**Kick-off: liquid cold plate for SP3 server processors**

Our liquid-cooled server customer needs a cold plate for its 260 W SP3 processor, because air sinks no longer fit the chassis. We expect 1,000 a year.

**Cooling.** With 1 L/min of 25% inhibited glycol entering at 40 °C, the face on the processor lid stays at or below 55 °C. The plate may take 4 kPa at that flow. The loop runs at 10 bar, and nothing may yield at three times that. Its radiator is aluminium, and the plate must not corrode it. The plate runs continuously for five years without resealing.

**Room.** 130 × 90 mm in plan, and 35 mm above the lid including hose clamps. Dry mass is at most 400 g, for the board's sake in transport.

**Processor and mounting.** Take the lid as the full package, 75.4 × 58.5 mm, centred between the screws. The plate covers it, flat within 0.1 mm. A bought kit of four sprung screws pulls 100 N at each. The screws stand in two pairs, 46 and 65 mm apart. The 104 mm between the pairs is our own working figure; check it against the socket drawing. The kit needs 5.2 mm holes through 3.5 mm of metal, spring seats 5 mm above the lid, and 12 mm clear across above and below each seat.

**Hoses.** 6 mm bore, with clamps 14 mm across. One leaves toward each end of the plate. Crossed hoses must do no harm. A snagged hose can pull 100 N sideways or upward at the end of its connection.

**Cost and maker.** Aim for a factory cost of 90 euros, with at most 5,000 euros for dedicated tooling. The maker is a small heat-exchanger workshop with no skilled welder.

# The design

**What the numbers ask for**

The glycol carries about 65 W/K at 1 L/min, so 260 W warms it by 4 K. That leaves 11 K of the allowed 15 K for the metal and the film on the fins.

Pressure is the hard load. Threefold margin means 30 bar, or 3 MPa, on a floor that must also stay flat and thin. The clamp load is 100 N at each corner, and a snagged hose adds 100 N at the connection's tip.

**Choices that shape the plate**

| Question | Option | Result |
|---|---|---|
| Metal | Copper | About 1 kg for the same shape, and it attacks the aluminium radiator |
| | **Aluminium** | About 310 g |
| Closing the coolant room | Cover screwed at its rim, with a rubber seal | Nothing ties the middle, and the seal ages |
| | Welded rim | Needs a skilled welder, and doesn't tie the middle |
| | **Vacuum brazing** | Rim, middle and fin tips join in one heat |
| Fins | Milled slots | Some 4 m of 0.5 mm slot in each plate |
| | Folded sheet | Puts a joint in the heat path |
| | **Skived from the floor** | No joint, no dedicated die |
| Hose connections | Barbs on the end faces | 118 + 2 × 14.5 = 147 mm, over the limit; setting them back 8.5 mm cuts deep into the tabs that carry the ears |
| | Milled in one with the body | A 30 mm slab instead of 14 mm, mostly cut to chips |
| | **Separate elbows on top** | One part, used twice |

The cost aim decides the last row, and the tooling limit rules out die casting.

**Where the coolant goes**

A single U-pass, up one half and back down the other, sends all the flow through half the channels for twice the length. That makes four times the fin loss and brings the fins and elbows alone to about 4.2 kPa. Straight flow from end to end costs no more pressure than my choice, but puts the coldest coolant at the lid's edge.

I feed one half at mid-length. Coolant divides toward both ends, turns round a central rib and returns through the other half to the middle. The two halves match, so crossed hoses do no harm. The turning chambers are 5.5 mm long and no higher than the fin pocket, so they have no pocket above the tips to hold air.

**Fins and heat**

There are two banks of 31 fins, each 0.4 mm thick with 0.5 mm gaps, 3.75 mm high and 68 mm long. Gaps under about 0.35 mm risk being bridged by filler.

- Fin area: 62 × 2 × 3.75 × 68 = 31,600 mm².
- Film: 260 / (3,700 W/m²K × 0.0316 m² × 0.7 fin efficiency) ≈ 3.2 K.
- Floor, 4.7 mm under the fins: 260 × 0.0047 / (200 × 0.00441) ≈ 1.4 K.
- Contact face: 40 + 4 + 3.2 + 1.4 ≈ 49 °C.

**Pressure drop sets the bore**

The barb's 4.6 mm bore gives 1.0 m/s, a velocity head of 0.51 kPa. Allowing two heads in each elbow, the pair takes 2.0 kPa. The fins take 12 × 0.0012 × 0.068 × 0.138 / 0.0005² ≈ 0.5 kPa. With the headers I expect just under 3 kPa. A 3.8 mm bore would take about 4.4 kPa in the elbows alone.

**Holding 30 bar**

The floor is 4.5 mm thick at its land. The 3 mm rib cuts its span from 60 to 28.5 mm. Ignoring the brazed fin tips, the floor's stress is 3 × 28.5² / 12 / (4.5² / 6) = 60 MPa with fixed edges, and 90 MPa with free ones. Without the rib, even fixed edges give 267 MPa. After brazing, quenching and ageing, 6063 yields at 120 MPa and 6061 at 170 MPa. The body's 6 mm roof sees 3 × 28.5² / 8 / (6² / 6) ≈ 51 MPa with free edges; where the headers thin it to 3.5 mm, it spans only their 9 mm width.

The fin tips stand 0.05 mm short of the roof, so the rim and rib seat first and filler closes the tips.

**Ears and clamp load**

The body's top runs on between the ears, as a tab at each end. Taking only a right ear's edge along its tab, which is 13 mm long and 3.5 mm thick, with the screw 6.5 mm away: 100 × 6.5 / (13 × 3.5² / 6) ≈ 24 MPa. At the left, the base's recess comes within 1 mm of the ears' inner wall, so those ears rely on their tab.

A 1 mm step under the right end and 12 mm spot faces under the left holes leave 3.5 mm of metal at all four screws.

**Elbows and hoses**

Each elbow stands on a 4 mm neck. Its barb's axis is 10 mm above the body, so a 14 mm clamp clears it by 3 mm. A square spigot sets the direction: 0.05 mm of gap over a half-flat of 1.25 mm allows about 2°.

Each port stands 10 mm from the plate's centreline. At 14 mm, nearer the middle of its header, the left hose's axis would run 9 mm beside one screw's, and a hose as wide as its clamp would cover 4 mm of that screw's 12 mm space. At 10 mm it runs 13 mm away: 6 mm for the space and 7 mm for the hose. That leaves nothing for the spigot's 2°, which moves a straight hose about 2 mm at the screw, so the brazing fixture must also hold the barbs in line with the plate.

The barb's neck is 6.3 mm across, with a 0.85 mm wall. A 100 N snag gives 100 × 14.5 / 17.57 mm³ ≈ 83 MPa at its root. An upward pull puts 100 × 21 / 85 mm³ ≈ 25 MPa in the elbow's neck and about 12 MPa of shear in the spigot's braze.

**Pieces and how they are made**

| Piece | Material | Process | What it asks of the shape |
|---|---|---|---|
| Body, 1 | Aluminium 6061-T6 stock | Milled from plate in two set-ups | Round inside corners; everything open to top or bottom |
| Fin base, 1 | Aluminium 6063-T6 stock | Milled blank, skived; tips and land milled in one set-up | Soft alloy; straight fins of one height; nothing else above their roots |
| Elbow, 2 | Aluminium 6061-T6 stock | Block, spigot and stub milled from bar; stub turned into the barb | Two straight bores that meet; flat shoulder |
| Filler ring, 2 | Aluminium-silicon | Bought, 10 × 1.6 mm split ring | Round neck to clip on |

The other bought item is 0.05 mm brazing foil of alloy 4004, used up in the base's joints.

**Order of assembly**

1. Clean the pieces. Lay foil and fin base into the body's recess, fins first. The recess is as deep as the fin pocket is high, and both rims are chamfered, so the rim guides the fins in.
2. Clip a filler ring round each elbow's neck and seat the elbows, barbs opposed.
3. Vacuum braze in a sprung fixture that also holds the barbs in line with the plate, gas-quench from 530 °C, and age 8 hours at 175 °C.
4. Proof-test at 30 bar, then blast the outside with the barbs masked.
5. Skim the contact face, which stands 0.5 mm proud of the body. This removes the furnace's distortion.
6. Flush, leak-test at 15 bar, dry and cap.

**Check against the brief**

| Target | Verdict |
|---|---|
| Face at or below 55 °C | To be tested; about 49 °C by hand, with heat spread evenly |
| 4 kPa at 1 L/min | To be tested; just under 3 kPa expected |
| No yield at 30 bar | Floor met by calculation, 60 to 90 MPa against 120; roof too, 51 against 170; joints to be tested on every plate |
| Aluminium radiator | Met; every wetted piece is aluminium |
| Five years without resealing | To be tested; there is no rubber seal in the plate |
| 130 × 90 mm | Met; 118 × 80 mm |
| 35 mm above the lid | Met; 30.5 mm, or 31.5 mm over the clamps |
| 400 g | Met; about 310 g |
| Covers the lid | Met; at least 4 mm beyond it all round |
| Flat within 0.1 mm | To be tested after the skim |
| Mounting kit | Met for 5.2 mm holes, seats 0.5 + 4.5 = 5 mm above the lid and 3.5 mm of metal; the plate leaves 12 mm clear, but a 14 mm hose does so only if the fixture keeps its barb straight; 104 mm span to be confirmed |
| 100 N at each screw | Met; about 24 MPa against 170 |
| Hoses to both ends, crossing harmless | Met |
| 100 N snag | Met in the metal, 83 MPa against 170; brazed joint to be tested |
| 1,000 a year | Suits milling and batch brazing; capacity to be tested |
| 90 euros, 5,000 euros of tooling | Not costed; the workshop must price the plate and its brazing fixture before release; served by bar and plate stock, one elbow used twice, and no dies |

Weak spots that stay open:

- The screw span must be checked against the socket drawing before release.
- Below about 0.4 L/min at a 40 °C inlet, the face may pass 55 °C; the customer must say whether the loop can run so low.
- Each port stands almost 6 mm off the middle of its header, toward the rib, so the spread of coolant across each bank must be tested before release.
- Bare copper or brass elsewhere in the loop would corrode the plate; the customer has yet to confirm that there is none.
- The fins stop 4.7 mm short of the lid's edge at one end and 2.7 mm at the other, where heat must spread through the floor; the temperature test must cover both ends.

design.py (build123d, millimetres) builds the pieces and their assembly, and ends with product, the parts list, where each made piece names the folder of its shop programs. Its other words: bodies: what moves as one, the first standing still; joins: how the copies of a body hold; order: each copy with the way it comes from, and how far; prop: only held or worked on; part_of: the larger machine; carries: the load of its use; yearly: how many are made in a year; spec: the ratings, loads, sizes and flows of such a product; tools: tool points with their payload.

FILE: design.py
"""Liquid cold plate for an SP3 server processor: vacuum-brazed aluminium, with skived fins."""
from build123d import *


# Body
LENGTH, WIDTH, HEIGHT = 118, 80, 14
EAR_TOP = 4.5
RECESS_R = 3
RELIEF = 1  # step under the right end, and spot faces under the left holes
SPOT_FACE_D = 12  # all four ears bear at one height
CORNER, EDGE = 0.5, 0.4  # chamfers of the upright corners and of the level edges
RUN_OUT = 3.3  # the ears' chamfers end so far from the walls
VEE = 1  # depth of the chamfer mill's point
# SP3 (LGA 4094) socket frame: four M3.5 threads, whose unequal pairs key the plate.
# The span between the pairs is this plate's own, and isn't confirmed against the socket's drawing.
# The holes take a separate mounting kit: four shoulder screws, kept by clips under the ears, with springs of 100 N.
SOCKET_X, SCREW_SPAN, LEFT_PAIR, RIGHT_PAIR = 1, 104, 46, 65
HOLE_D, HOLE_MOUTH = 5.2, 5.8
DECK_L, LEFT_TAB, RIGHT_TAB = 90, 33, 52  # the full height between the recesses
LEFT_WALL, RIGHT_WALL = SOCKET_X - DECK_L / 2, SOCKET_X + DECK_L / 2
HOLES = [(SOCKET_X + end * SCREW_SPAN / 2, side * pair / 2)
         for end, pair in ((-1, LEFT_PAIR), (1, RIGHT_PAIR)) for side in (-1, 1)]
RECESSES = [(x, side * tab / 2, end, side)  # inner corner, and the ways in which it opens
            for end, x, tab in ((-1, LEFT_WALL, LEFT_TAB), (1, RIGHT_WALL, RIGHT_TAB)) for side in (-1, 1)]
PORT_Y = 10  # keeps the left hose, up to 14 across, out of the 12 clear round the nearest screw
PORTS = [(0, -PORT_Y), (0, PORT_Y)]

# Coolant room: from the near header out to both ends, round the rib, and back to the far header
FLOOR, PROUD = 4.5, 0.5  # the contact face stands proud of the body
SEAT_L, SEAT_W, SEAT_R, SEAT_MOUTH = 86, 70, 6.5, 0.3  # recess for the fin base, and its lead-in
ROOM_W, ROOM_H = 60, 4  # no higher than the seat is deep, so that the rim guides the fins in
FIN, FIN_PITCH, FIN_L, FINS = 0.4, 0.9, 68, 31  # in each of two banks
RIB_W, RIB_FINS = 3, 4  # parts supply from return and ties the floor, in the place of so many fins
PLINTH = 0.2  # the braze land is milled so far under the fins' roots
CHAMBER_W = 5.5  # turning chamber at each end of the fins, level with their tips so that it traps no air
HEADER_W, HEADER_H = 9, 2.5  # slots over the fins
PORT = 8  # square with round corners, which keys the barb's direction
BRAZE_GAP = 0.05  # round rim and spigots, and over the fin tips, so that the land seats first
LEAD_IN = 0.2  # chamfers of the fin base, the ports and the spigots
ROOM_L, ROOM_R = FIN_L + 2 * CHAMBER_W, CHAMBER_W / 2
LEDGE = FLOOR - PROUD
ROOF = LEDGE + ROOM_H
ROOTS, TIPS = FLOOR + PLINTH, FLOOR + ROOM_H - BRAZE_GAP
PLINTH_L, PLINTH_W = FIN_L + FIN_PITCH - FIN, FINS * FIN_PITCH
BANKS = [(0, side * (FINS + RIB_FINS) * FIN_PITCH / 2) for side in (-1, 1)]
HEADER_L = (ROOM_W - RIB_W) / 2
HEADERS = [(0, side * (RIB_W + HEADER_L) / 2) for side in (-1, 1)]

# Elbow
BLOCK, BLOCK_H, BLOCK_R, BLOCK_EDGE = 13, 12, 2, 0.3
NECK_D, NECK_H = 10, 4
SPIGOT, SPIGOT_R, SPIGOT_L = PORT - 2 * BRAZE_GAP, ROOM_R - BRAZE_GAP, HEIGHT - ROOF - HEADER_H
RISER_D, RISER_DEPTH, BORE_D, BORE_MOUTH = 6, 16, 4.6, 4.8
# Barb for hose of 6 mm bore
BARB_L, BARB_D, RIDGE_D, NOSE_D, TIP, BARB_ROOT = 14.5, 6.3, 7.5, 5.8, 0.2, 0.4
FIRST_RIDGE, RIDGE_PITCH, RIDGES, RAMP, LAND = 3.2, 4.1, 3, 1.6, 0.2
BARB_Z = NECK_H + BLOCK_H / 2
DRILL_POINT = 0.3  # height of a 118 degree point, in diameters
BEAD_D, BEAD_H, BEAD_CROWN = 14.5, 1.4, 6  # an even bead of filler

# SP3 package
CHIP_L, CHIP_W, CHIP_H = 75.4, 58.5, 6
BODY_Z = CHIP_H + PROUD
TOP_Z = BODY_Z + HEIGHT


def ear_chamfer(x, y, end, side):
    """Bottom of the vee that breaks one ear's two free edges: start, corner, finish."""
    out_x, out_y = end * (LENGTH / 2 + VEE - EDGE), side * (WIDTH / 2 + VEE - EDGE)
    return [(x + end * RUN_OUT, out_y), (out_x, out_y), (out_x, y + side * RUN_OUT)]


def relief_chamfer():
    """The same under the right end, round its three free edges."""
    near, far = (ear_chamfer(*recess)[:2] for recess in RECESSES[2:])
    return near + far[::-1]


def barb_profile():
    """(distance from the block, radius) along the barb, from root to tip."""
    points = [(0, BARB_D / 2)]
    for k in range(RIDGES):
        at = FIRST_RIDGE + k * RIDGE_PITCH
        points += [(at, BARB_D / 2), (at, RIDGE_D / 2), (at + LAND, RIDGE_D / 2), (at + RAMP, BARB_D / 2)]
    return points[:-1] + [(BARB_L - TIP, NOSE_D / 2), (BARB_L, NOSE_D / 2 - TIP)]


def make_body():
    with BuildPart() as body:
        # Ears and deck
        with BuildSketch() as plan:
            Rectangle(LENGTH, WIDTH)
            chamfer(plan.vertices(), CORNER)
        extrude(amount=EAR_TOP)
        with BuildSketch(Plane.XY.offset(EAR_TOP)) as deck:
            Rectangle(LENGTH, WIDTH)
            with Locations(*[(x + end * LENGTH / 2, y + side * WIDTH / 2) for x, y, end, side in RECESSES]):
                RectangleRounded(LENGTH, WIDTH, RECESS_R, mode=Mode.SUBTRACT)
            chamfer([v for v in deck.vertices() if abs(v.X) > LENGTH / 2 - CORNER or abs(v.Y) > WIDTH / 2 - CORNER], CORNER)
        extrude(amount=HEIGHT - EAR_TOP)
        chamfer(body.edges().group_by(Axis.Z)[-1], EDGE)
        with BuildSketch(), Locations((RIGHT_WALL, 0)):
            Rectangle(LENGTH / 2 - RIGHT_WALL, WIDTH, align=(Align.MIN, Align.CENTER))
        extrude(amount=RELIEF, mode=Mode.SUBTRACT)
        chamfer(body.edges().group_by(Axis.Z)[0], EDGE)
        vees = [(ear_chamfer(*recess), EAR_TOP, -EDGE) for recess in RECESSES] + [(relief_chamfer(), RELIEF, EDGE)]
        for path, z, depth in vees:
            for leg in zip(path, path[1:]):
                with BuildSketch(Plane.XY.offset(z)):
                    SlotArc(Edge.make_line(*leg), 2 * VEE)
                extrude(amount=depth, taper=45, mode=Mode.SUBTRACT)
        with Locations(Plane.XY.offset(EAR_TOP)), Locations(*HOLES):
            CounterSinkHole(HOLE_D / 2, HOLE_MOUTH / 2, counter_sink_angle=90)
        with BuildSketch(), Locations(*HOLES[:2]):
            Circle(SPOT_FACE_D / 2)
        extrude(amount=RELIEF, mode=Mode.SUBTRACT)
        # Seat of the fin base, fin pocket with its rib and chambers, headers and ports
        with BuildSketch():
            RectangleRounded(SEAT_L, SEAT_W, SEAT_R)
        extrude(amount=LEDGE, mode=Mode.SUBTRACT)
        chamfer(body.edges(Select.LAST).group_by(Axis.Z)[0], SEAT_MOUTH)
        with BuildSketch(Plane.XY.offset(LEDGE)):
            RectangleRounded(ROOM_L, ROOM_W, ROOM_R)
            SlotOverall(FIN_L, RIB_W, mode=Mode.SUBTRACT)
        extrude(amount=ROOM_H, mode=Mode.SUBTRACT)
        with BuildSketch(Plane.XY.offset(ROOF)), Locations(*HEADERS):
            RectangleRounded(HEADER_W, HEADER_L, ROOM_R)
        extrude(amount=HEADER_H, mode=Mode.SUBTRACT)
        with BuildSketch(Plane.XY.offset(HEIGHT)), Locations(*PORTS):
            RectangleRounded(PORT, PORT, ROOM_R)
        extrude(amount=-SPIGOT_L, mode=Mode.SUBTRACT)
        chamfer(body.edges(Select.LAST).group_by(Axis.Z)[-1], LEAD_IN)
    return body.part


def make_fin_base():
    with BuildPart() as base:
        with BuildSketch():
            RectangleRounded(SEAT_L - 2 * BRAZE_GAP, SEAT_W - 2 * BRAZE_GAP, SEAT_R - BRAZE_GAP)
        extrude(amount=FLOOR)
        chamfer(base.edges().filter_by(Plane.XY), LEAD_IN)
        with BuildSketch(Plane.XY.offset(FLOOR)), Locations(*BANKS):
            Rectangle(PLINTH_L, PLINTH_W)
        extrude(amount=PLINTH)
        with BuildSketch(Plane.XY.offset(ROOTS)), Locations(*BANKS), GridLocations(0, FIN_PITCH, 1, FINS):
            Rectangle(FIN_L, FIN)
        extrude(amount=TIPS - ROOTS)
    return base.part


def make_elbow():
    """The origin is the middle of the shoulder that stands on the body; the barb points to +x."""
    with BuildPart() as elbow:
        with BuildSketch(Plane.XY.offset(NECK_H)) as plan:
            Rectangle(BLOCK, BLOCK)
            chamfer(plan.vertices().group_by(Axis.X)[-1], CORNER)
            fillet(plan.vertices().group_by(Axis.X)[0], BLOCK_R)
        extrude(amount=BLOCK_H)
        chamfer(elbow.edges().group_by(Axis.Z)[-1], BLOCK_EDGE)
        with BuildSketch():
            Circle(NECK_D / 2)
        extrude(amount=NECK_H)
        with BuildSketch():
            RectangleRounded(SPIGOT, SPIGOT, SPIGOT_R)
        extrude(amount=-SPIGOT_L)
        chamfer(elbow.edges().group_by(Axis.Z)[0], LEAD_IN)
        with BuildSketch(Plane.XY.offset(BARB_Z)), Locations((BLOCK / 2, 0)):
            Polygon((0, 0), (BARB_L, 0), *reversed(barb_profile()), align=None)
        revolve(axis=Axis((0, 0, BARB_Z), (1, 0, 0)))
        fillet(elbow.edges(Select.LAST).group_by(Axis.X)[0], BARB_ROOT)
        # Two drillings that meet in the block
        with BuildSketch(Plane.XZ), Locations((0, -SPIGOT_L)):
            Polygon((0, 0), (RISER_D / 2, 0), (RISER_D / 2, RISER_DEPTH), (0, RISER_DEPTH + DRILL_POINT * RISER_D), align=None)
        revolve(axis=Axis.Z, mode=Mode.SUBTRACT)
        with Locations(Plane.YZ.offset(BLOCK / 2 + BARB_L)), Locations((0, BARB_Z)):
            CounterSinkHole(BORE_D / 2, BORE_MOUTH / 2, BLOCK / 2 + BARB_L, counter_sink_angle=90)
    return elbow.part


def make_filler_ring():
    """A ring of brazing wire, as the bead into which it melts round an elbow's neck."""
    with BuildPart() as ring:
        with BuildSketch(Plane.XZ):
            with BuildLine():
                Polyline((NECK_D / 2, BEAD_H), (NECK_D / 2, 0), (BEAD_D / 2, 0))
                RadiusArc((NECK_D / 2, BEAD_H), (BEAD_D / 2, 0), BEAD_CROWN)
            make_face()
        revolve(axis=Axis.Z)
    return ring.part


def make_processor():
    with BuildPart() as chip:
        Box(CHIP_L, CHIP_W, CHIP_H, align=(Align.CENTER, Align.CENTER, Align.MIN))
    return chip.part


if __name__ == "__main__":
    elbow, ring = make_elbow(), make_filler_ring()
    assembly = Compound(children=[
        Location((0, 0, BODY_Z)) * make_body(),  # Body-1
        Location((0, 0, CHIP_H)) * make_fin_base(),  # Fin base-1
        Location((*PORTS[0], TOP_Z), (0, 0, 180)) * elbow,  # Elbow-1
        Location((*PORTS[1], TOP_Z)) * elbow,  # Elbow-2
        *[Location((*port, TOP_Z)) * ring for port in PORTS],  # Filler ring
        Location((SOCKET_X, 0, 0)) * make_processor(),  # Processor-1
    ])

MOUTH_X, MOUTH_Z = BLOCK / 2 + BARB_L - 1, TOP_Z + BARB_Z
product = {
    "name": "Liquid cold plate for an SP3 processor",
    "yearly": 1000,
    "part_of": "liquid-cooled server",
    "pieces": {  # blasting follows the braze, with the barbs masked, and has no step of its own
        "Body": {"folder": "body", "material": "aluminium 6061-T6", "finish": "bead-blasted aluminium"},
        "Fin base": {"folder": "fin_base", "material": "aluminium 6063-T6", "finish": "aluminium"},
        "Elbow": {"folder": "elbow", "material": "aluminium 6061-T6", "finish": "bead-blasted aluminium"},
        "Filler ring": {"bought": "split brazing ring 10 x 1.6, aluminium-silicon filler", "material": "aluminium", "finish": "bead-blasted aluminium", "grams": 0.2},
        "Processor": {"bought": "SP3 processor 260 W", "material": "copper", "finish": "nickel", "grams": 110, "prop": True},  # a plated copper lid over silicon and laminate
    },
    "bodies": {"plate": ["Body-1"]},
    # One vacuum braze in a sprung fixture, which is also the solution treatment: the plate is gas-quenched from 530 C
    # and aged 8 h at 175 C. T6 is the stock's temper; as aged, 6061 yields at 170 MPa and 6063 at 120.
    # Each plate is proof-tested at 30 bar before its contact face is skimmed, and leak-tested at 15.
    "joins": [
        ["Fin base-1", "Body-1", "braze"],  # at rim, rib and fin tips, by 0.05 foil of alloy 4004, which melts away
        *[[f"Elbow-{n}", "Body-1", "braze"] for n in (1, 2)],
        *[[f"Filler ring-{n}", "Body-1", "braze"] for n in (1, 2)],
        *[[f"Filler ring-{n}", f"Elbow-{n}", "braze"] for n in (1, 2)],
        ["Fin base-1", "Processor-1", "rests"],  # on paste, drawn down by the mounting kit
    ],
    "carries": [{"on": ["Body-1"], "newtons": 400}],  # the mounting kit's four springs, 100 on each ear
    "order": [
        *[{"group": f"fitting {n}", "steps": [  # the split ring clips round the neck
            {"put": [f"Elbow-{n}"]},
            {"put": [f"Filler ring-{n}"], "from": [0, 0, -1], "travel": 10},
        ]} for n in (1, 2)],
        {"group": "brazement", "steps": [
            {"put": ["Body-1"]},
            {"put": ["Fin base-1"], "from": [0, 0, -1], "travel": 15},
            *[{"put": [f"@fitting {n}"], "from": [0, 0, 1], "travel": 15} for n in (1, 2)],
        ]},
        {"put": ["Processor-1"]},
        {"put": ["@brazement"], "from": [0, 0, 1], "travel": 20},
    ],
    "spec": {
        "size": [LENGTH, WIDTH, None],
        "grams": 310,
        "watts": 260,
        "mates": [["Body-1", "SP3 socket"], ["Elbow-1", "hose 6"]],  # the socket's screw span is unconfirmed; both barbs are alike
        "swap": {"pull": [0, 0, 1], "grip": "Body-1", "tools": True},  # by hand at its long sides, once the mounting kit's screws are undone
        "loop": {"of": "25% glycol", "lpm": 1, "bar": 10, "inlet": 40, "drop_bar": 0.03},  # inhibited; no bare copper or brass in the loop
        "flows": [{"of": "25% glycol", "bar": 10, "lpm": 1, "bore": BORE_D,
                   "in": [-MOUTH_X, -PORT_Y, MOUTH_Z], "out": [MOUTH_X, PORT_Y, MOUTH_Z]}],
        "loads": [{"in": "Body-1", "bar": 10}],
    },
}
